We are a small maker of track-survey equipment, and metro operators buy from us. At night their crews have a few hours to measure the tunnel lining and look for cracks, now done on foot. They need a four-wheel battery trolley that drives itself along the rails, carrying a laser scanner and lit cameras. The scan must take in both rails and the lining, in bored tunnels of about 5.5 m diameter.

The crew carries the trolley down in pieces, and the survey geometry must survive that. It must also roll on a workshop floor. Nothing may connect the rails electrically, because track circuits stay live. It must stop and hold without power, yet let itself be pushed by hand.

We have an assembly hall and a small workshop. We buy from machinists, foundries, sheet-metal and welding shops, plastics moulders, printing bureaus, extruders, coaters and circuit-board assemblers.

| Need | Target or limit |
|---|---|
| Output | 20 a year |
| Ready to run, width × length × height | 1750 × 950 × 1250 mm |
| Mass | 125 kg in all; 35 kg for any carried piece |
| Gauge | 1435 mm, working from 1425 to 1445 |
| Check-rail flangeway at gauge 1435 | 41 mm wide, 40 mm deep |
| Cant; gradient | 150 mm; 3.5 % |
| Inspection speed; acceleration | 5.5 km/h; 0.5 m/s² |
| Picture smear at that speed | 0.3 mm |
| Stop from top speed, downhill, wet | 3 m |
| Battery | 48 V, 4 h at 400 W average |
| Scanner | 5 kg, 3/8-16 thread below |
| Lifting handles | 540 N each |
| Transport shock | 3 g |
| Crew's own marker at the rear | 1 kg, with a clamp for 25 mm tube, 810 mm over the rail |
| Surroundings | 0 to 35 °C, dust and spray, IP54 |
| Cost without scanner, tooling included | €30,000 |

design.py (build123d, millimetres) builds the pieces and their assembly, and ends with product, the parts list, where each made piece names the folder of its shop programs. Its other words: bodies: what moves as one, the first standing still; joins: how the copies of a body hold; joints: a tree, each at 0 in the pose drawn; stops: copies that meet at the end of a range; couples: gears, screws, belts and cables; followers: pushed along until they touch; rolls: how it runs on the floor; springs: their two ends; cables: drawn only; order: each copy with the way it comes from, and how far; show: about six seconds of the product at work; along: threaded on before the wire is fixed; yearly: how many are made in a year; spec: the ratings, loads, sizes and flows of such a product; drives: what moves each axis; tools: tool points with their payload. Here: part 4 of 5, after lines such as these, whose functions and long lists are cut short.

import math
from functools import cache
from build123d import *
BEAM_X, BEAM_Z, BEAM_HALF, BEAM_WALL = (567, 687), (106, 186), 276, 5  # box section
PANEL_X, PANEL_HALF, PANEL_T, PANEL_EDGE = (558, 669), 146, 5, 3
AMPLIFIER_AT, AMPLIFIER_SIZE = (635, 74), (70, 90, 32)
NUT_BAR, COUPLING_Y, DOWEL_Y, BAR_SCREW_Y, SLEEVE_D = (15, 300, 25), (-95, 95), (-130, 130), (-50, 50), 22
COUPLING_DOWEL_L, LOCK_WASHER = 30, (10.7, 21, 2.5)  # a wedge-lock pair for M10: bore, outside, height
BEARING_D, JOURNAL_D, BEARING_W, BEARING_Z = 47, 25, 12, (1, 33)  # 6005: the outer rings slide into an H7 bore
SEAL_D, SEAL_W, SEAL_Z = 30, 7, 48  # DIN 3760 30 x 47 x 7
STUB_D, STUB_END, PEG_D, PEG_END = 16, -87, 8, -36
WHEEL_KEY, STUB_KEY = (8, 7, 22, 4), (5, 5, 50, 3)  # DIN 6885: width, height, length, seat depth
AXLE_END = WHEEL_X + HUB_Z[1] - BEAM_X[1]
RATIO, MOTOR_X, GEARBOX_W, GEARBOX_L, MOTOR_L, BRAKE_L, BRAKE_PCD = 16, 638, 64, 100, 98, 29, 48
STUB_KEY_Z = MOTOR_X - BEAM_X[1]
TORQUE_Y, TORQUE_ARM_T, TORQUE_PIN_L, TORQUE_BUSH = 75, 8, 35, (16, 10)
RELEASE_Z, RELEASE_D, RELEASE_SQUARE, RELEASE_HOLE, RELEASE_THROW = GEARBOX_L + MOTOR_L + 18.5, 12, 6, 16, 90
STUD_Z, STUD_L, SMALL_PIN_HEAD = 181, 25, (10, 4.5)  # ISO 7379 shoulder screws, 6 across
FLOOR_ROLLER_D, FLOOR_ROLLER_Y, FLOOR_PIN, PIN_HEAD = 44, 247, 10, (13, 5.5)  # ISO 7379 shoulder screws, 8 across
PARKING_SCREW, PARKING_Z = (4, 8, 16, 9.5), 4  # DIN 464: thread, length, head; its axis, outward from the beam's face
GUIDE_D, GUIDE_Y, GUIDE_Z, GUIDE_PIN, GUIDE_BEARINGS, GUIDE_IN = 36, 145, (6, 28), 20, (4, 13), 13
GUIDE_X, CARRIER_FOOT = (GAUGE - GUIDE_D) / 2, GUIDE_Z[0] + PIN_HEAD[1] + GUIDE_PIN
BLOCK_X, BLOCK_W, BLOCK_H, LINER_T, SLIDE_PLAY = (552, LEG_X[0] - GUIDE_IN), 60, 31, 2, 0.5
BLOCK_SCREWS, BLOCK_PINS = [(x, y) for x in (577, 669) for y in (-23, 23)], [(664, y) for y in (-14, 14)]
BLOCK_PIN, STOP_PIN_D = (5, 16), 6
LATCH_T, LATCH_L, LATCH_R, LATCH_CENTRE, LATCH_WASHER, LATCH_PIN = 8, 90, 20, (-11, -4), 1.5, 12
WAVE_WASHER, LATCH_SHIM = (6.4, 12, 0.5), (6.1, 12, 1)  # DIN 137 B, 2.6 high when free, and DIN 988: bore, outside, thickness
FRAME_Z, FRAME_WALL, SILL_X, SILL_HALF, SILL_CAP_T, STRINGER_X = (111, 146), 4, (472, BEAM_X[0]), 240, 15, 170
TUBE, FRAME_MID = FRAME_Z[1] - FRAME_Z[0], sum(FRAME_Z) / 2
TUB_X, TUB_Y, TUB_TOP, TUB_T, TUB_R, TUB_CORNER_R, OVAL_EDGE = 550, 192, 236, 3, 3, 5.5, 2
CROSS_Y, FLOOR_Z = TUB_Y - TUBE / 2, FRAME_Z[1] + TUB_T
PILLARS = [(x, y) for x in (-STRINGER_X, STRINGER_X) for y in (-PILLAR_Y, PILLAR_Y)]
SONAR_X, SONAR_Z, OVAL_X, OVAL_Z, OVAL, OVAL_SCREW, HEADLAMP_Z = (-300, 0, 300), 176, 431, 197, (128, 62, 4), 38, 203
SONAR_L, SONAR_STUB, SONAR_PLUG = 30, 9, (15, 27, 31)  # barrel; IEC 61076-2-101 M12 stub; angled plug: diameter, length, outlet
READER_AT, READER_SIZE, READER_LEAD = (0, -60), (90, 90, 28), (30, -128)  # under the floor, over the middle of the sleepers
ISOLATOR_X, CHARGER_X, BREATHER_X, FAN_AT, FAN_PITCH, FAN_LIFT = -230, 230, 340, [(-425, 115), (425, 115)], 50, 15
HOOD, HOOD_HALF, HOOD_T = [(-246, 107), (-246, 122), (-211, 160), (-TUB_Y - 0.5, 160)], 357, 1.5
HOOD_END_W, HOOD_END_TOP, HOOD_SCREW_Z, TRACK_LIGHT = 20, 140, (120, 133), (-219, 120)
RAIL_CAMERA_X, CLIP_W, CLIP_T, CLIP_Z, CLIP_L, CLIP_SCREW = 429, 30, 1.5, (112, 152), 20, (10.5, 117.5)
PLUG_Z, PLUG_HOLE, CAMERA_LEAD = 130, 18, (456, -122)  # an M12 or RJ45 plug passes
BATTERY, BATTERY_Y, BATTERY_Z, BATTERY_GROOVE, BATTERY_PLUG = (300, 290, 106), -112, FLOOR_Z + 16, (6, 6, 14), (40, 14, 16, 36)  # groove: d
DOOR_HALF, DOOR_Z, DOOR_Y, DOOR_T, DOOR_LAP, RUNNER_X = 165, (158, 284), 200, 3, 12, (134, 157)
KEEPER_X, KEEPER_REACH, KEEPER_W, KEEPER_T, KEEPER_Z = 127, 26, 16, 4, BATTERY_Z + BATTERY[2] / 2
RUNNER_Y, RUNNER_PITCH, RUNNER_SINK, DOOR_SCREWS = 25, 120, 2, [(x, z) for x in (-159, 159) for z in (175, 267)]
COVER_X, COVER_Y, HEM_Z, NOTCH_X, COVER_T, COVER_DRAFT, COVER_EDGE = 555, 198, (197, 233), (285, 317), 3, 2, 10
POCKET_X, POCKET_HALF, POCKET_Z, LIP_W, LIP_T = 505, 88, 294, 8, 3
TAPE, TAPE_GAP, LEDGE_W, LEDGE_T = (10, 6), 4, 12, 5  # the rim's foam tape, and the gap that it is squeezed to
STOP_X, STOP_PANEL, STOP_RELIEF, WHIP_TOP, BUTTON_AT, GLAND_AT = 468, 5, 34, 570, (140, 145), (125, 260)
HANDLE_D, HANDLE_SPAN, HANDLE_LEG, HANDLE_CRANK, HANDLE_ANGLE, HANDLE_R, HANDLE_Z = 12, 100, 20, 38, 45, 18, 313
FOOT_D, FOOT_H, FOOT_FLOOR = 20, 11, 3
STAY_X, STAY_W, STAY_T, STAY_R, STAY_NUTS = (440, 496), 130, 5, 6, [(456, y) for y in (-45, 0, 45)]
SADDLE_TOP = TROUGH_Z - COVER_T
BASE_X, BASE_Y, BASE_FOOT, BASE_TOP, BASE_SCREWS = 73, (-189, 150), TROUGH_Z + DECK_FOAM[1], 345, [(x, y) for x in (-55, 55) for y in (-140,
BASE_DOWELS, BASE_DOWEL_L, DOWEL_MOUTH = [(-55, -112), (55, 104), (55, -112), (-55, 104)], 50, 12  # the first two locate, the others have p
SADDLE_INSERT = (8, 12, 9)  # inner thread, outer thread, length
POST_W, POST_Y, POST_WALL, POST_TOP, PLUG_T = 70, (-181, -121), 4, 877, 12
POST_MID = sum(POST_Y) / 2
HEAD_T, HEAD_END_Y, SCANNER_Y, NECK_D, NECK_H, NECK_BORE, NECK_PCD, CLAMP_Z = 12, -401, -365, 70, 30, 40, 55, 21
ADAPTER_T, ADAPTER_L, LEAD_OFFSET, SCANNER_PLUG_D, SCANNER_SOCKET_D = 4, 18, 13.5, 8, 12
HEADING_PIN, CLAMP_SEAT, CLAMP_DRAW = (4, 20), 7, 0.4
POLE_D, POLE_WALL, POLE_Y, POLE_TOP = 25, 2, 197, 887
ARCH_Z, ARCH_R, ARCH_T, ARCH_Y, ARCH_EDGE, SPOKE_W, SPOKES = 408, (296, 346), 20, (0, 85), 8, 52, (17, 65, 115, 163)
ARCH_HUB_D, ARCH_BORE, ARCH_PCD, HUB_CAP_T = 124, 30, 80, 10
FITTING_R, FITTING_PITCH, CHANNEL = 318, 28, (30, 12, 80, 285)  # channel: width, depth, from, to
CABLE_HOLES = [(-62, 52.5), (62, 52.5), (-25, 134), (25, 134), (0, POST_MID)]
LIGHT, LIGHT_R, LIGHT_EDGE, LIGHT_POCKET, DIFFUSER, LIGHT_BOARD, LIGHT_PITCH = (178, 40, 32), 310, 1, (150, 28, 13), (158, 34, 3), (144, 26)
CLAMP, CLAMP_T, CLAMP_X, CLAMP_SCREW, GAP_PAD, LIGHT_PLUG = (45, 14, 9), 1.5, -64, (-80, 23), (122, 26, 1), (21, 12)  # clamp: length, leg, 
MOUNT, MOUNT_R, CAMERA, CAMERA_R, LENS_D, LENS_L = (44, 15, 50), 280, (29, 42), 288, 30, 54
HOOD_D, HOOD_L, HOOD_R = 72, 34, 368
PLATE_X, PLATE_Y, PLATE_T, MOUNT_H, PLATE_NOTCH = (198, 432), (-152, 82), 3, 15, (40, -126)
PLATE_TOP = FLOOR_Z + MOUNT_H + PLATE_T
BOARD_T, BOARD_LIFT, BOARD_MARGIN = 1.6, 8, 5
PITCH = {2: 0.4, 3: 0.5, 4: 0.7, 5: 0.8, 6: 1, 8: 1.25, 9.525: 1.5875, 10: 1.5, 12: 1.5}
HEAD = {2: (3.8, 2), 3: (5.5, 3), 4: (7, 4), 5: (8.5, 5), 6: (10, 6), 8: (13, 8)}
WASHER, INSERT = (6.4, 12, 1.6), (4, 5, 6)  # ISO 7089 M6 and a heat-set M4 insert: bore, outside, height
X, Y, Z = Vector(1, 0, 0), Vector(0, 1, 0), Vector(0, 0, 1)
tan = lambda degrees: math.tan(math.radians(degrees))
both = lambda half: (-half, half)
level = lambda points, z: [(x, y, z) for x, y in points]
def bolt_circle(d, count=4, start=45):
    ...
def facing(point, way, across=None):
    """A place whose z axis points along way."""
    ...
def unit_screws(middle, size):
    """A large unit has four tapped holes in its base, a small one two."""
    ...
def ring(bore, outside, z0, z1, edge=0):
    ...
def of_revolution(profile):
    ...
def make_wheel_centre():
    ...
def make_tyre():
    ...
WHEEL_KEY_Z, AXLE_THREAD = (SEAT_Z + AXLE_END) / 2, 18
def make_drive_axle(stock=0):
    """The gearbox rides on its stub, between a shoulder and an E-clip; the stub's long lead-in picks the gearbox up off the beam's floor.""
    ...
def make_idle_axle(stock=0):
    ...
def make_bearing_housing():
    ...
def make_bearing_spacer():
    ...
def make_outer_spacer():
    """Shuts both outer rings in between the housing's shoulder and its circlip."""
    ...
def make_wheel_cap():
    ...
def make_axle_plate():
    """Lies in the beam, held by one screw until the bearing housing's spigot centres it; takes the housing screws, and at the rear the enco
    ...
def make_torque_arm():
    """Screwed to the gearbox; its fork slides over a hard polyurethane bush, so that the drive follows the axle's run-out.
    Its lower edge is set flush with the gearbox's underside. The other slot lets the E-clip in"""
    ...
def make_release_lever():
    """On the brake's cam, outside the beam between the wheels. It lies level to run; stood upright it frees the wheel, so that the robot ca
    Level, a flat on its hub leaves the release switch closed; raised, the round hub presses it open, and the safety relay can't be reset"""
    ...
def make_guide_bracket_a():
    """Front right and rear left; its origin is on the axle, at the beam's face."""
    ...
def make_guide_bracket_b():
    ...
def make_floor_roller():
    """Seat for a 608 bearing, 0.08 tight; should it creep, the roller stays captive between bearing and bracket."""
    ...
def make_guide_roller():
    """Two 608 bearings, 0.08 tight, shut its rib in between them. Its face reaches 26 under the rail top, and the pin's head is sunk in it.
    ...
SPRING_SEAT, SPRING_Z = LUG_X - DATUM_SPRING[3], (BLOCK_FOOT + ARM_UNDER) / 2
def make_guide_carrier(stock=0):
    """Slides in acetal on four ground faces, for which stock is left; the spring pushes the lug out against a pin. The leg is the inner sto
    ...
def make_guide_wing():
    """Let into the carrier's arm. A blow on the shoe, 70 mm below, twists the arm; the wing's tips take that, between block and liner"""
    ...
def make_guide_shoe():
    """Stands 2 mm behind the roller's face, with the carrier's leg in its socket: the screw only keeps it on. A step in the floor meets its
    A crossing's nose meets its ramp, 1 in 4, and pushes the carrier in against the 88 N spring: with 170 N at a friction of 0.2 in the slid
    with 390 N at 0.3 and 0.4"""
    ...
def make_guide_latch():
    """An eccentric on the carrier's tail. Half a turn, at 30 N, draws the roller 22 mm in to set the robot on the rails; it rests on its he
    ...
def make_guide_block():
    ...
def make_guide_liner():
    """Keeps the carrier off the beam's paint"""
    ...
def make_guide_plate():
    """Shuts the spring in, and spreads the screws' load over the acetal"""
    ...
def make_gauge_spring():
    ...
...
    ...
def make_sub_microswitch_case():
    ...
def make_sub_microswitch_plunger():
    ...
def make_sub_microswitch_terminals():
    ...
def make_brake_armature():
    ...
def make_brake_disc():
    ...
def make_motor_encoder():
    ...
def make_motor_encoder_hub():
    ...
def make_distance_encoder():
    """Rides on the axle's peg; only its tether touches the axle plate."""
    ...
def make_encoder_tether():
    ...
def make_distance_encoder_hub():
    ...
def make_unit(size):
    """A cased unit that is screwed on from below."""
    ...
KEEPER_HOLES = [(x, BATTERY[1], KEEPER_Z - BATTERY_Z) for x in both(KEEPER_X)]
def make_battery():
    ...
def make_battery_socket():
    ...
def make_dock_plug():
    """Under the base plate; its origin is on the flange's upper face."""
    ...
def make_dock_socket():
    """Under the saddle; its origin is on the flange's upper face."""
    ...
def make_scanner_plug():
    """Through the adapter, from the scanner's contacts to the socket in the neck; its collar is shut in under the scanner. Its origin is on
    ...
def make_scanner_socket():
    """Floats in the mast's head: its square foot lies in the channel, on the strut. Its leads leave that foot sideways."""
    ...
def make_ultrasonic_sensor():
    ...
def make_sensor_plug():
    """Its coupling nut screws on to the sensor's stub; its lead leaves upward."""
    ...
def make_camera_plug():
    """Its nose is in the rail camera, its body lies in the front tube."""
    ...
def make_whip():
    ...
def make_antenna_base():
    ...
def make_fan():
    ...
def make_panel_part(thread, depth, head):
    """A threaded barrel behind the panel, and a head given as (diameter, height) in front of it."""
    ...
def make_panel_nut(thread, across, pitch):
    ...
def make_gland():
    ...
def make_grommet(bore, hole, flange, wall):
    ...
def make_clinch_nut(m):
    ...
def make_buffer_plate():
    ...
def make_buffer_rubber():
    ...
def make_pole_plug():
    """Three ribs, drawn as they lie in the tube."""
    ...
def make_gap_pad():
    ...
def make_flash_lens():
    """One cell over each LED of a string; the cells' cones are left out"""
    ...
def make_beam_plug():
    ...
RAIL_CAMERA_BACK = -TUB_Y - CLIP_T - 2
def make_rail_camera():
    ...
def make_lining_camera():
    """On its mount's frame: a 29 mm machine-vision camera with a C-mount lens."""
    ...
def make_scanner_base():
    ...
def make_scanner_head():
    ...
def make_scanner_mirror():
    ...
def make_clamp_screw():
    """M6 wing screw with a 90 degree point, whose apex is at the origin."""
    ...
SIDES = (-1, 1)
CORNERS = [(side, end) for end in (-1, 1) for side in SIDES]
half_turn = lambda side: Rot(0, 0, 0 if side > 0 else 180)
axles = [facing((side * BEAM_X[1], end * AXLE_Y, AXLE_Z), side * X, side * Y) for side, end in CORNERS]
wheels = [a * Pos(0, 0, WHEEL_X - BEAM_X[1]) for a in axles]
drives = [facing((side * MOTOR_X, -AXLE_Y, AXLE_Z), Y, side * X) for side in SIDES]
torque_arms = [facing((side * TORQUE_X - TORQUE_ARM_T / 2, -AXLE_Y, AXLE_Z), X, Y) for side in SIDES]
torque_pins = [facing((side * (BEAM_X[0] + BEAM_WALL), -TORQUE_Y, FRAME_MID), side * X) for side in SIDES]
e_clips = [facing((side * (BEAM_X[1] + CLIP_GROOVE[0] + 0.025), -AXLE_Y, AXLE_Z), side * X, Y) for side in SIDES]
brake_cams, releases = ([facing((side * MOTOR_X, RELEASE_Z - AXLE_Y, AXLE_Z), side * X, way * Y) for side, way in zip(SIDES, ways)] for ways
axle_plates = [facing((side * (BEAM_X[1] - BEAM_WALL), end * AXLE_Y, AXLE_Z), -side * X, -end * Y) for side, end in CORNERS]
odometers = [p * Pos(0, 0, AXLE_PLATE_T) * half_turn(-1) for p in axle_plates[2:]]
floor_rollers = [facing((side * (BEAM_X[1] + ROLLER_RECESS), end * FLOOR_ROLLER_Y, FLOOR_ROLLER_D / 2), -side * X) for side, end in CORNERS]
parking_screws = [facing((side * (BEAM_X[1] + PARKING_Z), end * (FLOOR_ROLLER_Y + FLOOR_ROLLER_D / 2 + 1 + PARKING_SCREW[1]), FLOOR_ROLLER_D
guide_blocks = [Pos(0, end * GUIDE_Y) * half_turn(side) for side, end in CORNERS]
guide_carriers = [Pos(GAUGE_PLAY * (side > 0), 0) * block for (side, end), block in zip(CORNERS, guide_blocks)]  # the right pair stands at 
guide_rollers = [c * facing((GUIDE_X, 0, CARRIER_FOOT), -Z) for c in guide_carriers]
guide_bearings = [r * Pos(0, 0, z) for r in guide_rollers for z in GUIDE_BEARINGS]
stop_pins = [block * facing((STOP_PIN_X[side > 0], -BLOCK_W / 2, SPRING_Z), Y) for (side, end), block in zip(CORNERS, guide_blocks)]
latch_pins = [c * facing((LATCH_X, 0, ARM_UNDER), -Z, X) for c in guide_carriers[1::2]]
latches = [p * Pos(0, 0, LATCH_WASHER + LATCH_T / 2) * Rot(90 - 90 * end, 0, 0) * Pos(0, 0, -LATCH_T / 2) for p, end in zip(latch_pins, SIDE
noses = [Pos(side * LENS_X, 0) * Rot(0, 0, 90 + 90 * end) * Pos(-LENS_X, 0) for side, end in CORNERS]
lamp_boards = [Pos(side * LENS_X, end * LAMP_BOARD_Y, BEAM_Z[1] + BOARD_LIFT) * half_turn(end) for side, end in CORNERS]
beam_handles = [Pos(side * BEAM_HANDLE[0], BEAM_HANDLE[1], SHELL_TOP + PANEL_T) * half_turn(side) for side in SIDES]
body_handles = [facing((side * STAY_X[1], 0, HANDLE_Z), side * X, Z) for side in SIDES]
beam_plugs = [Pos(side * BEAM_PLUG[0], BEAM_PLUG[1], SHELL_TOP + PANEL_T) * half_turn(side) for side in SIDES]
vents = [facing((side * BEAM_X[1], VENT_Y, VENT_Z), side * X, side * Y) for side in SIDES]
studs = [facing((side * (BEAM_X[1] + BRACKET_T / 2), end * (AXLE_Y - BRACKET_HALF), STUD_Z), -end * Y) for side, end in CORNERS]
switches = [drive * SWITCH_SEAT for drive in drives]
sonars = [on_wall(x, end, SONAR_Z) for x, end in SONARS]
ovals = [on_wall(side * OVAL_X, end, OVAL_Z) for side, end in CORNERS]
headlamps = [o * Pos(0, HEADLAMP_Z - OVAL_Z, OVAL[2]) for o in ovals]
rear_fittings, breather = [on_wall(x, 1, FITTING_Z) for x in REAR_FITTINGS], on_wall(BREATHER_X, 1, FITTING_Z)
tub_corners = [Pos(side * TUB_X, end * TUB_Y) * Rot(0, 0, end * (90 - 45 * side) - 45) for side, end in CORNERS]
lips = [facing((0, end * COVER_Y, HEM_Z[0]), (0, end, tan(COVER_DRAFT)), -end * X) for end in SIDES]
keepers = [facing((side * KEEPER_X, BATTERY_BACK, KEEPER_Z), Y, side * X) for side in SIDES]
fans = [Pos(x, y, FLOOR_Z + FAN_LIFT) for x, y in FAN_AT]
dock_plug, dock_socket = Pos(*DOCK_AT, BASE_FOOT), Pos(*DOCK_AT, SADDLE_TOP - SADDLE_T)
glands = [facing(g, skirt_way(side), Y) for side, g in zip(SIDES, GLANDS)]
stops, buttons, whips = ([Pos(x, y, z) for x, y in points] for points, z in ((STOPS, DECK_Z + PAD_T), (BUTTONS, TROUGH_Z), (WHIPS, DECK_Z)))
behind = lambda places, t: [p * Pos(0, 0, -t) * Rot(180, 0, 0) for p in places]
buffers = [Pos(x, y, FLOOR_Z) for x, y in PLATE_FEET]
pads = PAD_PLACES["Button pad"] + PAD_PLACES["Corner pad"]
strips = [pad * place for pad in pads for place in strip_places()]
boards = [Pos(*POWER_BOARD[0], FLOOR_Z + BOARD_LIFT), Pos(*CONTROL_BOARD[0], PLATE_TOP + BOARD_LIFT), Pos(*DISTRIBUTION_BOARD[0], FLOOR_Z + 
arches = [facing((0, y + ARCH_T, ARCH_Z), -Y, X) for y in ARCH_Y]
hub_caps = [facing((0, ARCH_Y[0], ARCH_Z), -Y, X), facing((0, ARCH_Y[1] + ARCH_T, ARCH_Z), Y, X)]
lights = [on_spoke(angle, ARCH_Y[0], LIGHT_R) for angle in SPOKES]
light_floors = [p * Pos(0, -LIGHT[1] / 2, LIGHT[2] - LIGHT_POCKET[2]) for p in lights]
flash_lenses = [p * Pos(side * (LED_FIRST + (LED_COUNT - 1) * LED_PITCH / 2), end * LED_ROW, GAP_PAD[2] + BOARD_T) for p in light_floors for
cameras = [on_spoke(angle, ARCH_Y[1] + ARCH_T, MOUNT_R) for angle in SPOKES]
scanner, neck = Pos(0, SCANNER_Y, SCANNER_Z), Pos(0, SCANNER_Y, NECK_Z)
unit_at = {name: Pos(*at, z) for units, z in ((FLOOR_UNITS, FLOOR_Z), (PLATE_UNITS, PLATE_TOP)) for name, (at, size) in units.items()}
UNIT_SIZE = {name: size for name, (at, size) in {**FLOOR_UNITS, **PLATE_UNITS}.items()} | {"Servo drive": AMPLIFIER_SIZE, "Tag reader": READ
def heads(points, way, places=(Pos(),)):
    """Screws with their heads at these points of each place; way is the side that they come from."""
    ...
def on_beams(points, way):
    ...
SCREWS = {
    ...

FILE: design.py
    "Hub screw": ("ISO4762 M6x35", heads(level(bolt_circle(ARCH_PCD), HUB_CAP_T - HEAD[6][1] - 0.5), Z, hub_caps)),
    "Light screw": ("ISO4762 M4x30", heads([(x, ARCH_T, FITTING_R - LIGHT_R) for x in both(FITTING_PITCH / 2)], Y, lights)),
    "Light board screw": ("ISO7380 M3x8", heads(level(LIGHT_HOLES, BOARD_T + GAP_PAD[2]), Z, light_floors)),
    "Mount screw": ("ISO7380 M4x30", heads([(x, -ARCH_T, FITTING_R - MOUNT_R) for x in both(FITTING_PITCH / 2)], -Y, cameras)),
    "Camera screw": ("ISO4762 M3x16", heads([(x, HEAD[3][1] + 0.5, z) for x, z in CAMERA_SCREWS], -Y, cameras)),
}
# Barrel, depth, head profile
PANEL_PARTS = {
    "Ultrasonic sensor": (18, SONAR_L, [(23, 0), (23, 1.5), (21, 2.5), (16, 2.5), (16, 1), (0, 1)]),
    "Headlamp": (18, 28, [(22, 0), (22, 1.5), (15, 3), (0, 3)]),
    "Push button": (18, 26, [(22, 0), (22, 1.2), (20, 2), (0, 2)]),
    "Stop button": (22, 48, [(30, 0), (30, 4), (24, 4), (24, 9), (38, 9), (38, 16, 4), (22, 20), (0, 20)]),
    "Isolator": (22, 42, [(30, 0), (30, 5), (20, 5), (18, 16), (0, 16)]),
    "Charging socket": (22, 26, [(28, 0), (28, 10), (26, 12), (0, 12)]),
    "Antenna base": (8, 12, [(16, 0), (16, 3), (11, 3), (11, 20), (0, 20)]),
    "Breather": (12, 10, [(17, 0), (17, 6), (15, 8), (0, 8)]),
}
NUT_PLACES = {
    "Sensor nut": behind(sonars, TUB_T), "Headlamp nut": behind(headlamps, OVAL[2] + TUB_T), "Button nut": behind(buttons, COVER_T), "Gland nut": behind(glands, COVER_T),
    "Plug nut": behind(beam_plugs, PANEL_T), "Stop nut": behind(stops, STOP_PANEL), "Rear nut": behind(rear_fittings, TUB_T), "Antenna nut": behind(whips, COVER_T),
    "Breather nut": behind([breather], TUB_T) + behind(vents, BEAM_WALL),
}
NUT_SIZE = {name: (18, 22, 1) for name in NUT_PLACES} | {"Gland nut": (18, 22, 1.5), "Stop nut": (22, 26, 1.5), "Rear nut": (22, 26, 1.5), "Antenna nut": (8, 12, 1), "Breather nut": (12, 15, 1.5)}


def copies(piece, places, shift=Pos()):
    return [place * shift * piece for place in places]


def screws(name):
    return copies(make_screw(SCREWS[name][0]), SCREWS[name][1])


def nuts(name):
    return copies(make_panel_nut(*NUT_SIZE[name]), NUT_PLACES[name])


def panel_parts(name, places):
    return copies(make_panel_part(*PANEL_PARTS[name]), places)


if __name__ == "__main__":
    turned_round = [half_turn(side) for side in SIDES]
    bearing_seats = [a * Pos(0, 0, z) for a in axles for z in BEARING_Z]
    assembly = Compound(children=[
        *copies(make_sill(), turned_round),  # Sill
        *copies(make_sill_cap(), [facing((side * sum(SILL_X) / 2, end * SILL_HALF, FRAME_MID), end * Y, -end * X) for side, end in CORNERS]),  # Sill cap
        *copies(make_coupling_sleeve(), behind(SCREWS["Coupling screw"][1], LOCK_WASHER[2])),  # Coupling sleeve
        *copies(make_ring(*LOCK_WASHER), behind(SCREWS["Coupling screw"][1], 0)),  # Coupling washer
        Pos(0, -CROSS_Y) * make_front_tube(),  # Front tube-1
        Pos(0, CROSS_Y) * make_rear_tube(),  # Rear tube-1
        *copies(make_stringer(), [Pos(x, 0) for x in both(STRINGER_X)]),  # Stringer
        make_chassis_tub(),  # Chassis tub-1
        *copies(make_tub_corner(), tub_corners),  # Tub corner
        make_door_frame(),  # Door frame-1
        *copies(make_battery_runner(), [Pos(0, RUNNER_Y) * turn for turn in turned_round]),  # Battery runner
        *copies(of_revolution(ring(*INSERT[:2], -INSERT[2], 0)), [facing((x, DOOR_Y, z), Y) for x, z in DOOR_SCREWS]),  # Door insert
        make_battery_door(),  # Battery door-1
        facing((0, DOOR_BACK, 0), -Y, X) * make_door_gasket(),  # Door gasket-1
        *copies(make_battery_keeper(), keepers),  # Battery keeper
        *copies(make_thumb_screw(5, 12, 20, 11.5), keepers, Pos(0, 0, KEEPER_T)),  # Keeper screw
        *copies(make_thumb_screw(4, 12, 16, 9.5), [facing((x, DOOR_BACK + DOOR_T, z), Y) for x, z in DOOR_SCREWS]),  # Door screw
        make_cover_seal(),  # Cover seal-1
        *copies(make_seal_ledge(), [Pos(), Pos(0, 0, 2 * LEDGE_Z + LEDGE_T) * Rot(0, 180, 0)]),  # Seal ledge
        lips[1] * Pos(0, 0.4 - HEM_Z[0], -COVER_T - LEDGE_W) * make_door_ledge(),  # Door ledge-1
        *copies(make_pillar(), [Pos(x, y, FLOOR_Z) for x, y in PILLARS]),  # Pillar
        make_saddle(),  # Saddle-1
        *copies(make_ring(*SADDLE_INSERT), [Pos(x, y, SADDLE_TOP - SADDLE_INSERT[2]) for x, y in BASE_SCREWS]),  # Saddle insert
        dock_socket * make_dock_socket(),  # Dock socket-1
        Pos(0, 0, PLATE_TOP - PLATE_T) * make_electronics_plate(),  # Electronics plate-1
        *copies(make_buffer_rubber(), buffers),  # Rubber mount
        *copies(make_buffer_plate(), buffers + behind(buffers, -MOUNT_H)),  # Mount plate
        *copies(make_clinch_nut(4), behind(SCREWS["Lamp plate screw"][1], OVAL[2] + TUB_T) + heads(level(FAN_SCREWS, FRAME_Z[1]), -Z)),  # Tub nut
        boards[0] * make_power_board(),  # Power board-1
        boards[1] * make_control_board(),  # Control board-1
        boards[2] * make_distribution_board(),  # Distribution board-1
        *copies(make_ring(3.2, 6, BOARD_LIFT), SCREWS["Board screw"][1] + SCREWS["Lamp board screw"][1], Pos(0, 0, -BOARD_T - BOARD_LIFT)),  # Board spacer
        Pos(0, BATTERY_Y, BATTERY_Z) * make_battery(),  # Battery-1
        unit_at["Battery socket"] * make_battery_socket(),  # Battery socket-1
        unit_at["Converter 24 V"] * make_unit(UNIT_SIZE["Converter 24 V"]),  # Converter 24 V-1
        unit_at["Converter 12 V"] * make_unit(UNIT_SIZE["Converter 12 V"]),  # Converter 12 V-1
        unit_at["Contactor"] * make_unit(UNIT_SIZE["Contactor"]),  # Contactor-1
        unit_at["Main fuse"] * make_unit(UNIT_SIZE["Main fuse"]),  # Main fuse-1
        unit_at["Precharge resistor"] * make_unit(UNIT_SIZE["Precharge resistor"]),  # Precharge resistor-1
        unit_at["Safety relay"] * make_unit(UNIT_SIZE["Safety relay"]),  # Safety relay-1
        unit_at["Stop receiver"] * make_unit(UNIT_SIZE["Stop receiver"]),  # Stop receiver-1
        unit_at["Inertial unit"] * make_unit(UNIT_SIZE["Inertial unit"]),  # Inertial unit-1
        Pos(*READER_AT, FRAME_Z[1]) * Rot(0, 180, 0) * make_unit(READER_SIZE),  # Tag reader-1
        unit_at["Computer"] * make_unit(UNIT_SIZE["Computer"]),  # Computer-1
        unit_at["Network switch"] * make_unit(UNIT_SIZE["Network switch"]),  # Network switch-1
        unit_at["Radio"] * make_unit(UNIT_SIZE["Radio"]),  # Radio-1
        *copies(make_fan(), fans),  # Fan
        *copies(make_ring(4.3, 8, FAN_LIFT), [Pos(x, y, FLOOR_Z) for x, y in FAN_SCREWS]),  # Fan spacer
        *panel_parts("Breather", [breather, *vents]),  # Breather
        *copies(make_ultrasonic_sensor(), sonars),  # Ultrasonic sensor
        *copies(make_sensor_plug(), sonars),  # Sensor plug
        *copies(make_lamp_plate(), ovals),  # Lamp plate
        *panel_parts("Headlamp", headlamps),  # Headlamp
        *panel_parts("Isolator", rear_fittings[:1]),  # Isolator
        *panel_parts("Charging socket", rear_fittings[1:]),  # Charging socket
        facing((LIGHT_LEAD[0], -TUB_Y, LIGHT_LEAD[1]), Y) * make_grommet(4, 8, 11, FRAME_WALL),  # Grommet-1
        facing((*LIGHT_FLOOR_LEAD, FLOOR_Z), -Z) * make_grommet(4, 12, 16, TUB_T + FRAME_WALL),  # Floor grommet-1
        *copies(make_grommet(5.2, PLUG_HOLE, 22, TUB_T), [facing((x, y, FLOOR_Z), -Z) for x, y in FLOOR_LEADS]),  # Slit grommet
        make_track_light_hood(),  # Track light hood-1
        make_hood_end_left(),  # Hood end left-1
        make_hood_end_right(),  # Hood end right-1
        facing((5 - HOOD_HALF, *TRACK_LIGHT), X) * make_ring(0, 20, 2 * HOOD_HALF - 10),  # Track light-1
        *copies(make_camera_clip(), [Pos(x, 0) for x in both(RAIL_CAMERA_X)]),  # Camera clip
        *copies(make_rail_camera(), [Pos(x, 0) for x in both(RAIL_CAMERA_X)]),  # Rail camera
        *copies(make_camera_plug(), [facing((x, RAIL_CAMERA_BACK, PLUG_Z), Y) for x in both(RAIL_CAMERA_X)]),  # Camera plug
        make_top_cover(),  # Top cover-1
        lips[0] * make_cover_lip(),  # Cover lip-1
        *copies(make_rear_lip(), [lips[1], lips[1] * Pos(0, 0, LIP_T) * Rot(0, 180, 0)]),  # Rear lip
        *copies(make_button_pad(), pads[:2]),  # Button pad
        *copies(make_corner_pad(), pads[2:]),  # Corner pad
        *copies(make_pad_gasket(), pads),  # Pad gasket
        *copies(make_amber_strip(), strips),  # Amber strip
        *copies(make_handle_stay(), turned_round),  # Handle stay
        *copies(make_clinch_nut(5), [Pos(x, y, FLOOR_Z + STAY_T) for x, y in STAY_SCREWS]),  # Clinch nut
        *copies(make_handle(), beam_handles + body_handles, Pos(0, 0, FOOT_FLOOR)),  # Handle
        *copies(make_handle_foot(), heads([(0, y, 0) for y in both(HANDLE_SPAN / 2)], Z, beam_handles + body_handles)),  # Handle foot
        *copies(make_ring(*WASHER), SCREWS["Beam handle screw"][1] + SCREWS["Body handle screw"][1], Pos(0, 0, -WASHER[2])),  # Handle washer
        *panel_parts("Stop button", stops),  # Stop button
        *panel_parts("Push button", buttons),  # Push button
        *copies(make_antenna_base(), whips),  # Antenna base
        *copies(make_whip(), whips),  # Whip antenna
        *copies(make_gland(), glands),  # Cable gland
        make_beam_tube_left(),  # Beam tube left-1
        make_beam_tube_right(),  # Beam tube right-1
        *copies(make_nut_bar(), turned_round, Pos(BEAM_X[0] + BEAM_WALL, 0, FRAME_MID)),  # Nut bar
        *copies(make_pin(8, COUPLING_DOWEL_L), on_beams([(BEAM_X[0] + BEAM_WALL + NUT_BAR[0], y, FRAME_MID) for y in DOWEL_Y], -X)),  # Coupling dowel
        *copies(make_beam_cap(), [facing((side * sum(BEAM_X) / 2, end * BEAM_HALF, sum(BEAM_Z) / 2), end * Y, X) for side, end in CORNERS]),  # Beam cap
        *copies(make_beam_gasket(), turned_round),  # Beam gasket
        *copies(make_panel_gasket(), turned_round),  # Panel gasket
        *copies(make_beam_cover_a(), turned_round),  # Beam cover A
        *copies(make_beam_cover_b(), turned_round),  # Beam cover B
        *copies(make_amber_lens(), noses),  # Amber lens
        *copies(make_lamp_board(), lamp_boards),  # Lamp board
        make_beam_panel_left(),  # Beam panel left-1
        make_beam_panel_right(),  # Beam panel right-1
        *copies(make_beam_plug(), beam_plugs),  # Beam plug
        make_vent_cowl_left(),  # Vent cowl left-1
        make_vent_cowl_right(),  # Vent cowl right-1
        *copies(make_unit(AMPLIFIER_SIZE), [Pos(side * AMPLIFIER_AT[0], AMPLIFIER_AT[1], BEAM_Z[0] + BEAM_WALL) for side in SIDES]),  # Servo drive
        *copies(make_gearbox_housing(), drives),  # Gearbox housing
        *copies(make_gearbox_input(), drives),  # Gearbox input
        *copies(make_gearbox_output(), axles[:2]),  # Gearbox output
        *copies(make_e_clip(), e_clips),  # Gearbox clip
        *copies(make_torque_arm(), torque_arms),  # Torque arm
        *copies(make_pin(8, TORQUE_PIN_L), torque_pins),  # Torque pin
        *copies(make_ring(8, *TORQUE_BUSH), torque_pins, Pos(0, 0, TORQUE_PIN_L - TORQUE_BUSH[1])),  # Torque bush
        *copies(make_motor_stator(), drives),  # Motor stator
        *copies(make_motor_rotor(), drives),  # Motor rotor
        *copies(make_brake_magnet(), drives),  # Brake magnet
        *copies(make_brake_armature(), drives),  # Brake armature
        *copies(make_brake_disc(), drives),  # Brake disc
        *copies(make_brake_cam(), brake_cams),  # Brake cam
        *copies(make_release_lever(), releases),  # Release lever
        *copies(make_sub_microswitch_case(), switches),  # Release switch
        *copies(make_sub_microswitch_terminals(), switches),  # Switch terminals
        *copies(make_sub_microswitch_plunger(), switches),  # Switch plunger
        *copies(make_grommet(RELEASE_D, RELEASE_HOLE, 20, BEAM_WALL), releases, Pos(0, 0, BEAM_X[1] - MOTOR_X) * Rot(180, 0, 0)),  # Release grommet
        *copies(make_motor_encoder(), drives),  # Motor encoder
        *copies(make_motor_encoder_hub(), drives),  # Motor encoder hub
        *copies(make_axle_plate(), axle_plates),  # Axle plate
        *copies(make_distance_encoder(), odometers),  # Distance encoder
        *copies(make_encoder_tether(), odometers),  # Encoder tether
        *copies(make_distance_encoder_hub(), odometers),  # Distance encoder hub
        *copies(make_bearing_housing(), axles),  # Bearing housing
        *copies(make_ring(32.2, BEARING_D, BEARING_W), bearing_seats),  # Wheel bearing outer
        *copies(make_ring(JOURNAL_D, 32, BEARING_W), bearing_seats),  # Wheel bearing inner
        *copies(make_bearing_spacer(), axles, Pos(0, 0, BEARING_Z[0] + BEARING_W)),  # Bearing spacer
        *copies(make_outer_spacer(), axles, Pos(0, 0, BEARING_Z[0] + BEARING_W + 0.05)),  # Outer spacer
        *copies(make_circlip(42, 49.5, 1.75), axles, Pos(0, 0, BEARING_Z[0] - 1.75)),  # Housing circlip
        *copies(make_circlip(23.9, 29.9, 1.2), axles, Pos(0, 0, BEARING_Z[0] - 1.2)),  # Axle circlip
        *copies(make_shaft_seal(), axles, Pos(0, 0, SEAL_Z)),  # Shaft seal
        *copies(make_drive_axle(), axles[:2]),  # Drive axle
        *copies(make_idle_axle(), axles[2:]),  # Idle axle
        *copies(make_key(STUB_KEY, STUB_D), axles[:2], Pos(0, 0, STUB_KEY_Z)),  # Drive key
        *copies(make_key(WHEEL_KEY, JOURNAL_D), axles, Pos(0, 0, WHEEL_KEY_Z)),  # Wheel key
        *copies(make_wheel_centre(), wheels),  # Wheel centre
        *copies(make_tyre(), wheels),  # Tyre
        *copies(make_wheel_cap(), axles, Pos(0, 0, AXLE_END)),  # Wheel cap
        *copies(make_guide_bracket_a(), axles[1:3]),  # Guide bracket A
        *copies(make_guide_bracket_b(), axles[::3]),  # Guide bracket B
        *copies(make_shoulder_screw(6, STUD_L, 5, 9.5, SMALL_PIN_HEAD), studs),  # Lashing stud
        *copies(make_floor_roller(), floor_rollers, Pos(0, 0, 1)),  # Floor roller
        *copies(make_ring(8.1, 12, 3), floor_rollers),  # Floor roller spacer
        *copies(make_ring(12.4, 22, 7), floor_rollers, Pos(0, 0, 3)),  # Floor bearing outer
        *copies(make_ring(8, 12.2, 7), floor_rollers, Pos(0, 0, 3)),  # Floor bearing inner
        *copies(make_shoulder_screw(8, FLOOR_PIN, 6, 11, PIN_HEAD), floor_rollers),  # Floor roller pin
        *copies(make_thumb_screw(*PARKING_SCREW), parking_screws),  # Parking screw
        *copies(make_guide_block(), guide_blocks),  # Guide block
        *copies(make_guide_liner(), guide_blocks),  # Guide liner
        *copies(make_guide_plate(), guide_blocks),  # Guide plate
        *copies(make_guide_carrier(), guide_carriers),  # Guide carrier
        *copies(make_guide_wing(), guide_carriers),  # Guide wing
        *copies(make_guide_shoe(), guide_carriers),  # Guide shoe
        *copies(make_pin(*BLOCK_PIN), heads(level(BLOCK_PINS, BEAM_Z[0] + BEAM_WALL), -Z, guide_blocks)),  # Block pin
        *copies(make_guide_latch(), latches),  # Guide latch
        *copies(make_ring(6.4, 12, LATCH_WASHER), latch_pins),  # Latch washer
        *copies(make_wave_washer(), latch_pins, Pos(0, 0, LATCH_WASHER + LATCH_T)),  # Wave washer
        *copies(make_ring(*LATCH_SHIM), latch_pins, Pos(0, 0, LATCH_PIN - LATCH_SHIM[2])),  # Latch shim
        *copies(make_shoulder_screw(6, LATCH_PIN, 5, 9.5, SMALL_PIN_HEAD), latch_pins),  # Latch pin

        *copies(make_gauge_spring(), guide_blocks[1::2], facing((SPRING_SEAT, 0, SPRING_Z), X)),  # Gauge spring
        *copies(make_datum_spring(), guide_blocks[::2], facing((SPRING_SEAT, 0, SPRING_Z), X)),  # Datum spring
        *copies(make_pin(STOP_PIN_D, BLOCK_W), stop_pins),  # Datum pin
        *copies(make_guide_roller(), guide_rollers, Pos(0, 0, CARRIER_FOOT - GUIDE_Z[1])),  # Guide roller
        *copies(make_ring(8.1, 12, GUIDE_BEARINGS[0]), guide_rollers),  # Guide roller spacer
        *copies(make_ring(8.1, 12, 2), guide_bearings[::2], Pos(0, 0, 7)),  # Guide bearing spacer
        *copies(make_ring(12.4, 22, 7), guide_bearings),  # Guide bearing outer
        *copies(make_ring(8, 12.2, 7), guide_bearings),  # Guide bearing inner
        *copies(make_shoulder_screw(8, GUIDE_PIN, 6, 11, PIN_HEAD), guide_rollers),  # Guide roller pin
        *copies(make_ring(8.4, 16, BASE_FOOT - SADDLE_TOP), [Pos(x, y, SADDLE_TOP) for x, y in BASE_SCREWS]),  # Deck spacer
        make_deck_gasket(),  # Deck gasket-1
        make_base_plate(),  # Base plate-1
        *copies(make_pin(8, BASE_DOWEL_L), heads(level(BASE_DOWELS, BASE_TOP), -Z)),  # Base dowel
        dock_plug * make_dock_plug(),  # Dock plug-1
        *copies(make_ring(10, 15, 8), [Pos(x, y, BASE_TOP - 8) for x, y in CABLE_HOLES]),  # Cable seal
        make_mast_post(),  # Mast post-1
        *copies(make_post_plug(), [Pos(0, POST_MID, z) for z in (BASE_TOP, POST_TOP - PLUG_T)]),  # Post plug
        make_mast_strut(),  # Mast strut-1
        *copies(make_strut_cleat(), CLEATS),  # Strut cleat
        make_mast_head(),  # Mast head-1
        neck * make_neck(),  # Neck-1
        neck * facing(((ADAPTER_D - CLAMP_SEAT) / 2 + CLAMP_DRAW, 0, CLAMP_Z), X, Y) * make_clamp_screw(),  # Clamp screw-1
        neck * Pos(0, 0, NECK_H) * make_scanner_adapter(),  # Scanner adapter-1
        neck * facing((0, 0, NECK_H - ADAPTER_L), -Z) * of_revolution([(0, -31.75), (9.525, -31.75), (9.525, 0), (14.3, 0), (14.3, 9.5), (0, 9.5)]),  # Scanner screw-1
        neck * Pos(0, LEAD_OFFSET) * make_scanner_socket(),  # Scanner socket-1
        scanner * Pos(0, LEAD_OFFSET) * make_scanner_plug(),  # Scanner plug-1
        scanner * facing((*HEADING_AT, 3), -Z) * make_pin(*HEADING_PIN),  # Heading pin-1
        scanner * make_scanner_base(),  # Scanner base-1
        scanner * make_scanner_head(),  # Scanner head-1
        scanner * make_scanner_mirror(),  # Scanner mirror-1
        Pos(0, POLE_Y, POLE_FOOT) * make_pole(),  # Pole-1
        Pos(0, POLE_Y, POLE_TOP) * make_pole_plug(),  # Pole plug-1
        make_arch_stand(),  # Arch stand-1
        *copies(make_arch(), arches),  # Arch
        *copies(make_spoke_wrap(), [arch * Rot(0, 0, angle) for arch in arches for angle in SPOKES]),  # Spoke wrap
        *copies(make_hub_cap(), hub_caps),  # Hub cap
        *copies(make_light_housing(), lights),  # Light housing
        *copies(make_gap_pad(), light_floors),  # Gap pad
        *copies(make_light_board(), light_floors, Pos(0, 0, GAP_PAD[2])),  # Light board
        *copies(make_ring(3.2, 7, GAP_PAD[2]), SCREWS["Light board screw"][1], Pos(0, 0, -BOARD_T - GAP_PAD[2])),  # Light board washer
        *copies(make_flash_lens(), flash_lenses),  # Flash lens
        *copies(make_diffuser(), light_floors, Pos(0, 0, LIGHT_POCKET[2] - DIFFUSER[2])),  # Diffuser
        *copies(make_diffuser_clamp(), lights, Pos(CLAMP_X, 0)),  # Diffuser clamp
        *copies(make_thumb_screw(3, 8, 12, 7.5), lights, facing((CLAMP_SCREW[0], -LIGHT[1] - CLAMP_T, CLAMP_SCREW[1]), -Y)),  # Diffuser screw
        *copies(make_ring(3.5, 11.2, 6), lights, facing((0, -2, FITTING_R - LIGHT_R), -Y)),  # Light seal
        *copies(make_camera_mount(), cameras),  # Camera mount
        *copies(make_lining_camera(), cameras),  # Lining camera
        *copies(make_lens_hood(), cameras[1:3], Pos(0, MOUNT[1] + CAMERA[0] / 2, HOOD_R - MOUNT_R)),  # Lens hood
        *nuts("Sensor nut"),  # Sensor nut
        *nuts("Headlamp nut"),  # Headlamp nut
        *nuts("Button nut"),  # Button nut
        *nuts("Gland nut"),  # Gland nut
        *nuts("Plug nut"),  # Plug nut
        *nuts("Stop nut"),  # Stop nut
        *nuts("Rear nut"),  # Rear nut
        *nuts("Antenna nut"),  # Antenna nut
        *nuts("Breather nut"),  # Breather nut
        *screws("Housing screw"),  # Housing screw
        *screws("Wheel screw"),  # Wheel screw
        *screws("Axle plate screw"),  # Axle plate screw
        *screws("Torque arm screw"),  # Torque arm screw
        *screws("Release screw"),  # Release screw
        *screws("Switch screw"),  # Switch screw
        *screws("Motor screw"),  # Motor screw
        *screws("Input hub screw"),  # Input hub screw
        *screws("Brake screw"),  # Brake screw
        *screws("Motor encoder screw"),  # Motor encoder screw
        *screws("Motor hub screw"),  # Motor hub screw
        *screws("Distance encoder screw"),  # Distance encoder screw
        *screws("Encoder hub screw"),  # Encoder hub screw
        *screws("Guide block screw"),  # Guide block screw
        *screws("Wing screw"),  # Wing screw
        *screws("Shoe screw"),  # Shoe screw
        *screws("Nut bar screw"),  # Nut bar screw
        *screws("Servo drive screw"),  # Servo drive screw
        *screws("Reader screw"),  # Reader screw
        *screws("Cowl screw"),  # Cowl screw
        *screws("Earth screw"),  # Earth screw
        *screws("Lamp board screw"),  # Lamp board screw
        *screws("Panel screw"),  # Panel screw
        *screws("Beam handle screw"),  # Beam handle screw
        *screws("Body handle screw"),  # Body handle screw
        *screws("Coupling screw"),  # Coupling screw
        *screws("Tub screw"),  # Tub screw
        *screws("Pillar screw"),  # Pillar screw
        *screws("Saddle screw"),  # Saddle screw
        *screws("Floor screw"),  # Floor screw
        *screws("Runner screw"),  # Runner screw
        *screws("Dock screw"),  # Dock screw
        *screws("Plate unit screw"),  # Plate unit screw
        *screws("Upper mount screw"),  # Upper mount screw
        *screws("Lower mount screw"),  # Lower mount screw
        *screws("Board screw"),  # Board screw
        *screws("Fan screw"),  # Fan screw
        *screws("Lamp plate screw"),  # Lamp plate screw
        *screws("Hood screw"),  # Hood screw
        *screws("Clip screw"),  # Clip screw
        *screws("Rail camera screw"),  # Rail camera screw
        *screws("Pad screw"),  # Pad screw
        *screws("Stay screw"),  # Stay screw
        *screws("Base screw"),  # Base screw
        *screws("Post screw"),  # Post screw
        *screws("Stand screw"),  # Stand screw
        *screws("Head screw"),  # Head screw
        *screws("Strut screw"),  # Strut screw
        *screws("Cleat screw"),  # Cleat screw
        *screws("Neck screw"),  # Neck screw
        *screws("Pole screw"),  # Pole screw
        *screws("Hub screw"),  # Hub screw
        *screws("Light screw"),  # Light screw
        *screws("Light board screw"),  # Light board screw
        *screws("Mount screw"),  # Mount screw
        *screws("Camera screw"),  # Camera screw
    ])


def made(folder, material, finish, **more):
    return {"folder": folder, "material": material, "finish": finish, **more}


def bought(name, finish, material, grams, *threads, **more):
    return {"bought": name, "finish": finish, "material": material, "grams": grams, **({"threads": [t for group in threads for t in group]} if threads else {}), **more}


def thread(points, way, d, length, male=False, pitch=None):
    return [{"male": male, "d": d, "pitch": pitch or PITCH[d], "from": list(p), "to": list(Vector(*p) + way * length)} for p in points]


def unit(name, label, finish, grams):
    """The material is that of the case."""
    return bought(label, finish, "PA6-GF30" if "plastic" in finish else AL, grams, thread(level(unit_screws((0, 0), UNIT_SIZE[name]), 0), Z, 4, 10))


def barrel(d, depth, pitch=None):
    return thread([(0, 0, -depth)], Z, d, depth, True, pitch or (1.5 if d in (12, 22) else 1))


def panel_part(name, label, finish, grams):
    return bought(label, finish, "PA6", grams, barrel(*PANEL_PARTS[name][:2]))


def n(name, *numbers):
    return [f"{name}-{k}" for k in numbers or (1,)]


def lot(name, k, each):
    """The k-th lot of that many copies."""
    return n(name, *range((k - 1) * each + 1, k * each + 1))


def put(names, way, travel):
    return {"put": names, "from": list(way), "travel": travel}


def drive_in(name, k=1, lots=1, travel=None):
    """Steps for the k-th of so many equal lots of a screw or nut, each from its own side."""
    places = SCREWS[name][1] if name in SCREWS else NUT_PLACES[name]
    travel, each, ways = travel or (float(SCREWS[name][0].split("x")[1]) + 2 if name in SCREWS else 45), len(places) // lots, {}
    for i in range((k - 1) * each, k * each):
        ways.setdefault(tuple(round(v, 4) + 0.0 for v in places[i].z_axis.direction), []).append(f"{name}-{i + 1}")
    return [put(names, way, travel) for way, names in ways.items()]


def group(name, first, *steps):
    return {"group": name, "steps": [{"put": first}, *flat(steps)]}


def flat(steps):
    return [s for step in steps for s in (step if isinstance(step, list) else [step])]


def cable(d, finish, *corners):
    """A lead through these corners, bent to 3.2 diameters."""
    points = [Vector(c) if isinstance(c, tuple) else c for c in corners]
    ways = [(b - a).normalized() for a, b in zip(points, points[1:])]
    through = [(points[0], ways[0])]
    for p, a, b in zip(points[1:], ways, ways[1:]):
        lead = 3.2 * d * tan(a.get_angle(b) / 2)
        through += [(p - a * lead, a)] * ((p - a * lead - through[-1][0]).length > 0.5) + [(p + b * lead, b)]
    through += [(points[-1], ways[-1])] * ((points[-1] - through[-1][0]).length > 0.5)
    return {"d": d, "finish": finish, "through": [["frame", [round(v, 2) for v in p], [round(v, 4) for v in w]] for p, w in through]}


AL, SHEET_AL, EXTRUDED, POM = "aluminium 6061-T6", "aluminium 5052-H32", "aluminium 6063-T6", "acetal (POM)"
SLATE, ANODISED, BLACK, CHARCOAL, AMBER = "#4b5361 paint", "#1d1d20 anodised", "#18181a paint", "#2b2d31 paint", "#f08c0a plastic"
GEARBOX = "right-angle planetary gearbox, 60 frame, 16:1, 44 N m, hollow shaft 16"
MOTOR = "brushless servo motor 48 V 400 W, 1.27 N m, 3000 rpm, 60 frame, double shaft"
BRAKE = "power-off holding brake 24 V 7 W, 1.3 N m, 150 J a stop, bore 8, with a hand release that stays over centre, and a pad for its switch"
MICROSWITCH = "subminiature microswitch 20 x 10 x 6.4, 5 A 250 V, solder"
BUFFER = "rubber buffer mount 15 x 15 M4, two tapped holes"
ODOMETER = "incremental encoder 24 V, NPN open collector, 3200 counts, hollow shaft 8, with spring tether"
WHIP = "whip antenna, M8 stud"
SCANNER = "phase-shift laser scanner 24 V 40 W, 230 x 183 x 103, with pan and mirror motors"
PIECES = {
    "Sill": made("sill", EXTRUDED, BLACK), "Sill cap": made("sill_cap", "PA12", BLACK), "Front tube": made("front_tube", EXTRUDED, BLACK),
    "Rear tube": made("rear_tube", EXTRUDED, BLACK), "Stringer": made("stringer", EXTRUDED, BLACK), "Chassis tub": made("chassis_tub", SHEET_AL, BLACK),
    "Pillar": made("pillar", AL, "aluminium"), "Saddle": made("saddle", AL, "aluminium"), "Electronics plate": made("electronics_plate", SHEET_AL, "aluminium"),
    "Power board": made("power_board", "FR4", "green plastic"), "Control board": made("control_board", "FR4", "green plastic"),
    "Lamp board": made("lamp_board", "FR4", "green plastic"), "Light board": made("light_board", "FR4", "white plastic"),
    "Lamp plate": made("lamp_plate", POM, "#1c1c1e plastic"), "Track light hood": made("track_light_hood", SHEET_AL, "#2f3238 paint"),
    "Hood end left": made("hood_end_left", "PA12", BLACK), "Hood end right": made("hood_end_right", "PA12", BLACK), "Camera clip": made("camera_clip", "stainless steel 304", "stainless steel"),
    "Top cover": made("top_cover", "ABS", SLATE), "Cover lip": made("cover_lip", "ABS", SLATE), "Button pad": made("button_pad", "PA12", CHARCOAL), "Corner pad": made("corner_pad", "PA12", CHARCOAL),
    "Amber strip": made("amber_strip", "acrylic", AMBER), "Handle stay": made("handle_stay", SHEET_AL, "aluminium"), "Handle": made("handle", "stainless steel 304", "stainless steel"),
    "Beam tube left": made("beam_tube_left", EXTRUDED, SLATE), "Beam tube right": made("beam_tube_right", EXTRUDED, SLATE), "Nut bar": made("nut_bar", "mild steel S235", "zinc steel"),
    "Beam cover A": made("beam_cover_a", "PA12", SLATE), "Beam cover B": made("beam_cover_b", "PA12", SLATE), "Amber lens": made("amber_lens", "resin", AMBER),
    "Beam panel left": made("beam_panel_left", AL, CHARCOAL), "Beam panel right": made("beam_panel_right", AL, CHARCOAL),
    "Axle plate": made("axle_plate", AL, "aluminium"), "Bearing housing": made("bearing_housing", AL, ANODISED), "Bearing spacer": made("bearing_spacer", "steel C45", "blackened steel"),
    "Outer spacer": made("outer_spacer", AL, "aluminium"), "Guide liner": made("guide_liner", POM, "black plastic"), "Guide plate": made("guide_plate", SHEET_AL, ANODISED),
    "Drive axle": made("drive_axle", "alloy steel 42CrMo4", "blackened steel"), "Idle axle": made("idle_axle", "alloy steel 42CrMo4", "blackened steel"),
    "Wheel centre": made("wheel_centre", AL, ANODISED), "Tyre": made("tyre", "TPU", "#343436 rubber"), "Wheel cap": made("wheel_cap", AL, ANODISED),
    "Guide bracket A": made("guide_bracket_a", "stainless steel 303", "stainless steel"), "Guide bracket B": made("guide_bracket_b", "stainless steel 303", "stainless steel"),
    "Floor roller": made("floor_roller", POM, "black plastic"), "Guide roller": made("guide_roller", POM, "black plastic"), "Guide block": made("guide_block", POM, "black plastic"),
    "Guide carrier": made("guide_carrier", "steel C45", "zinc steel"), "Gauge spring": made("gauge_spring", "spring steel", "steel"),
    "Base plate": made("base_plate", AL, BLACK), "Mast post": made("mast_post", EXTRUDED, BLACK), "Post plug": made("post_plug", AL, BLACK), "Mast strut": made("mast_strut", SHEET_AL, BLACK),
    "Mast head": made("mast_head", AL, BLACK), "Neck": made("neck", AL, ANODISED), "Scanner adapter": made("scanner_adapter", AL, ANODISED),
    "Pole": made("pole", EXTRUDED, BLACK), "Arch stand": made("arch_stand", AL, ANODISED), "Arch": made("arch", AL, ANODISED),
    "Hub cap": made("hub_cap", AL, ANODISED), "Light housing": made("light_housing", AL, ANODISED), "Diffuser": made("diffuser", "acrylic", "white plastic"),
    "Diffuser clamp": made("diffuser_clamp", "stainless steel 304", "stainless steel"), "Camera mount": made("camera_mount", AL, ANODISED), "Lens hood": made("lens_hood", AL, ANODISED),
    "Torque arm": made("torque_arm", SHEET_AL, "aluminium"), "Release lever": made("release_lever", "PA12", "black plastic"), "Guide shoe": made("guide_shoe", "PA12", "black plastic"),
    "Guide latch": made("guide_latch", "stainless steel 304", "stainless steel"), "Datum spring": made("datum_spring", "spring steel", "steel"), "Beam cap": made("beam_cap", "PA12", "black plastic"),
    "Beam gasket": made("beam_gasket", "foam", "black rubber"), "Panel gasket": made("panel_gasket", "foam", "black rubber"), "Door gasket": made("door_gasket", "foam", "black rubber"),
    "Deck gasket": made("deck_gasket", "foam", "black rubber"), "Handle foot": made("handle_foot", "stainless steel 303", "stainless steel"), "Coupling sleeve": made("coupling_sleeve", "free-cutting steel 11SMnPb30", "zinc steel"),
    "Tub corner": made("tub_corner", "PA12", "black plastic"), "Door frame": made("door_frame", "PA12", "black plastic"), "Battery door": made("battery_door", SHEET_AL, SLATE),
    "Rear lip": made("rear_lip", "ABS", SLATE), "Strut cleat": made("strut_cleat", AL, BLACK), "Battery runner": made("battery_runner", "PA12", "black plastic"),
    "Seal ledge": made("seal_ledge", "ABS", "black plastic"), "Door ledge": made("door_ledge", "ABS", "black plastic"), "Pad gasket": made("pad_gasket", "foam", "black rubber"),
    "Guide wing": made("guide_wing", "stainless steel 304", "stainless steel"), "Battery keeper": made("battery_keeper", "stainless steel 304", "stainless steel"),
    "Vent cowl left": made("vent_cowl_left", "PA12", "black plastic"), "Vent cowl right": made("vent_cowl_right", "PA12", "black plastic"),
    "Distribution board": made("distribution_board", "FR4", "green plastic"),

    "Battery": bought("slide-in lithium-ion battery pack 48 V 40 Ah in an aluminium case, with handle, BMS, protection and thermistor, 60 A peak, charge port fused at 15 A", "#23324a paint", AL, 14000,
                      thread(KEEPER_HOLES, -Y, 5, 10)),
    "Battery socket": unit("Battery socket", "blind-mate battery socket 60 V 80 A, floating contacts", "black plastic", 160),
    "Converter 24 V": unit("Converter 24 V", "DC-DC converter 48 to 24 V, 360 W", "aluminium", 560),
    "Converter 12 V": unit("Converter 12 V", "DC-DC converter 48 to 12 V, 120 W", "aluminium", 290),
    "Contactor": unit("Contactor", "DC contactor 48 V 100 A, coil 48 V 4 W with diode and Zener suppressor, mirror contact", "black plastic", 350),
    "Precharge resistor": unit("Precharge resistor", "aluminium-housed resistor 100 ohm 25 W", "aluminium", 25),
    "Safety relay": unit("Safety relay", "two-channel safety relay 24 V 2 W, force-guided, 4 NO 6 A 60 V, cross-short detection, monitored reset and feedback loop", "yellow plastic", 190),
    "Stop receiver": unit("Stop receiver", "radio emergency stop receiver 24 V 2 W, 2 NC, opens when its handset is pressed or lost", "grey plastic", 110),
    "Main fuse": unit("Main fuse", "fuse holder with 50 A 58 V slow fuse", "black plastic", 80),
    "Inertial unit": unit("Inertial unit", "inertial measurement unit 12 V 2 W", "orange paint", 70),
    "Computer": unit("Computer", "fanless computer 24 V 60 W, 32 GB, 1 TB", "dark grey paint", 1400),
    "Network switch": unit("Network switch", "Ethernet switch with PoE, 8 ports, 12 V 30 W", "blue paint", 250),
    "Radio": unit("Radio", "5G and WLAN router 12 V 8 W", "grey paint", 200),
    "Servo drive": unit("Servo drive", "servo drive 48 V, 15 A, 35 A peak, CAN, with a separate 24 V 3 W logic supply, two-channel safe torque off and 24 V brake output", "dark grey paint", 320),
    "Fan": bought("fan 24 V 2 W, 60 x 25, 30 m3/h", "black plastic", "PBT-GF30", 60),  # they stir the air of the shut bay
    "Rubber mount": bought(BUFFER, "black rubber", "rubber", 2.4, flexible=True), "Mount plate": bought(BUFFER, "zinc steel", "mild steel S235", 2.3, thread([(0, 0, 0)], Z, 4, 4)),
    "Ultrasonic sensor": bought("ultrasonic sensor M18, 24 V, NPN open collector, 3 m, with M12 connector", "black plastic", "PA6", 25, barrel(18, SONAR_L), thread([(0, 0, -SONAR_L)], -Z, 12, SONAR_STUB, True, 1)),
    "Sensor plug": bought("moulded angled M12 cable socket, 4 ways, IP67", "black plastic", "PA6", 12, thread([(0, 0, -SONAR_L - 0.5)], -Z, 12, SONAR_STUB, pitch=1)),
    "Release switch": bought(MICROSWITCH, "black plastic", "pbt", 1.3), "Switch plunger": bought(MICROSWITCH, "red plastic", "pbt", 0.02),
    "Switch terminals": bought(MICROSWITCH, "silver-plated", "brass", 0.28),
    "Headlamp": panel_part("Headlamp", "LED lamp M18, 24 V 3 W, white, IP67", "white plastic", 20),
    "Push button": panel_part("Push button", "push button M18, 24 V 2 A, 1 NO, IP67, with its panel seal", "stainless steel", 20),
    "Stop button": panel_part("Stop button", "emergency stop button 22 mm, low head, twist release, 2 NC, IP67, with its panel seal", "red plastic", 60),
    "Isolator": panel_part("Isolator", "battery isolator switch 22 mm, 60 V 100 A", "black plastic", 90),
    "Charging socket": panel_part("Charging socket", "charging socket 22 mm, 60 V 15 A, keyed, with cap", "black plastic", 35),
    "Antenna base": bought(WHIP, "nickel", "brass C360", 18, barrel(*PANEL_PARTS["Antenna base"][:2])), "Whip antenna": bought(WHIP, "black plastic", "PA6", 12),
    "Breather": panel_part("Breather", "membrane vent plug M12 x 1.5, IP67", "black plastic", 3),
    "Dock plug": bought("blind-mate hybrid plug, keyed: 5 Ethernet ways and 20 contacts of 5 A", "black plastic", "PA6", 45),
    "Dock socket": bought("blind-mate hybrid socket, keyed: 5 Ethernet ways and 20 floating contacts of 5 A", "black plastic", "PA6", 65),
    "Scanner plug": bought("blind-mate plug insert 8 x 36, with collar, 8 ways: 24 V 2 A, Ethernet and sync", "brass", "brass C360", 8),
    "Scanner socket": bought("floating blind-mate socket insert 12 x 23.5, square foot, 8 ways: 24 V 2 A, Ethernet and sync", "brass", "brass C360", 14),
    "Camera plug": bought("moulded M12 plug, 12 ways: PoE and trigger, IP67", "black plastic", "PA6", 12, barrel(12, 9, 1)),
    "Cover seal": bought("closed-cell EPDM foam tape, self-adhesive, 10 x 6, 3.1 m", "black rubber", "foam", 25),
    "Spoke wrap": bought("cloth harness tape, self-adhesive, 38 wide, 2 m", "#26262a rubber", "fabric", 20),
    "Flash lens": bought("LED lens strip 60 x 8 x 6.5, six cells for 3535 LEDs, 60 degrees, self-adhesive", "clear", "acrylic", 2.5),
    "Coupling washer": bought("wedge-lock washer pair M10, wide, 10.7 x 21 x 2.5, hardened", "zinc steel", "steel C45", 4.5),
    "Keeper screw": bought("knurled thumb screw DIN 464 M5 x 12", "stainless steel", "stainless steel 303", 16, thread([(0, 0, 0)], -Z, 5, 12, True)),
    "Lashing stud": bought("shoulder screw 6 x 25, M5, ISO 7379, A2", "stainless steel", "stainless steel 304", 9, thread([(0, 0, 0)], -Z, 5, 9.5, True)),
    "Torque bush": bought("polyurethane bush 8 x 16 x 10, 60 Shore D", "black plastic", "TPU", 1.8),
    "Release grommet": bought("rubber grommet for a 16 mm hole, 16 x 12, 5 mm panel", "black rubber", "rubber", 1.2, flexible=True),
    "Slit grommet": bought("slit rubber grommet for an 18 mm hole and a 5 mm cable, 3 mm panel", "black rubber", "rubber", 1.9, flexible=True),
    "Light seal": bought("slit sealing insert 11.2 x 6, for a 10 mm hole and one 3.5 mm cable", "black rubber", "rubber EPDM", 0.6),
    "Door screw": bought("knurled thumb screw DIN 464 M4 x 12", "stainless steel", "stainless steel 303", 9, thread([(0, 0, 0)], -Z, 4, 12, True)),
    "Parking screw": bought("knurled thumb screw DIN 464 M4 x 8, with a nylon patch in its thread", "stainless steel", "stainless steel 303", 8.6, thread([(0, 0, 0)], -Z, 4, 8, True)),  # the patch keeps it where it is turned to
    "Diffuser screw": bought("knurled thumb screw DIN 464 M3 x 8", "stainless steel", "stainless steel 303", 4, thread([(0, 0, 0)], -Z, 3, 8, True)),
    "Cable gland": bought("cable gland M18 x 1.5, gripping 5 to 10 mm", "black plastic", "PA6", 8, barrel(18, 12, 1.5)),
    "Beam plug": bought("right-angle hybrid plug and socket M18, 48 V 40 A, keyed", "black plastic", "PA6", 60, barrel(18, 16)),
    "Tag reader": unit("Tag reader", "UHF RFID tag reader 24 V 4 W, CAN, IP67, range 0.6 m, reading downward", "black plastic", 280),
    "Track light": bought("LED line light 24 V 20 W, 20 x 704", "white plastic", "PC", 200),
    "Rail camera": bought("machine-vision camera, PoE 3 W, trigger input, 29 x 29 x 30, with 6 mm S-mount lens", "black paint", AL, 70, thread(level(CLIP_CAMERA, CLIP_Z[1] - CLIP_T), -Z, 3, 6),
                          thread([(0, RAIL_CAMERA_BACK, PLUG_Z)], -Y, 12, 10, pitch=1)),
    "Lining camera": bought("machine-vision camera, PoE 4 W, global shutter, trigger input, 29 x 29 x 42, with 12 mm f/1.8 C-mount lens of 60 degrees", "black paint", AL, 190, thread([(x, MOUNT[1], z) for x, z in CAMERA_SCREWS], Y, 3, 7)),
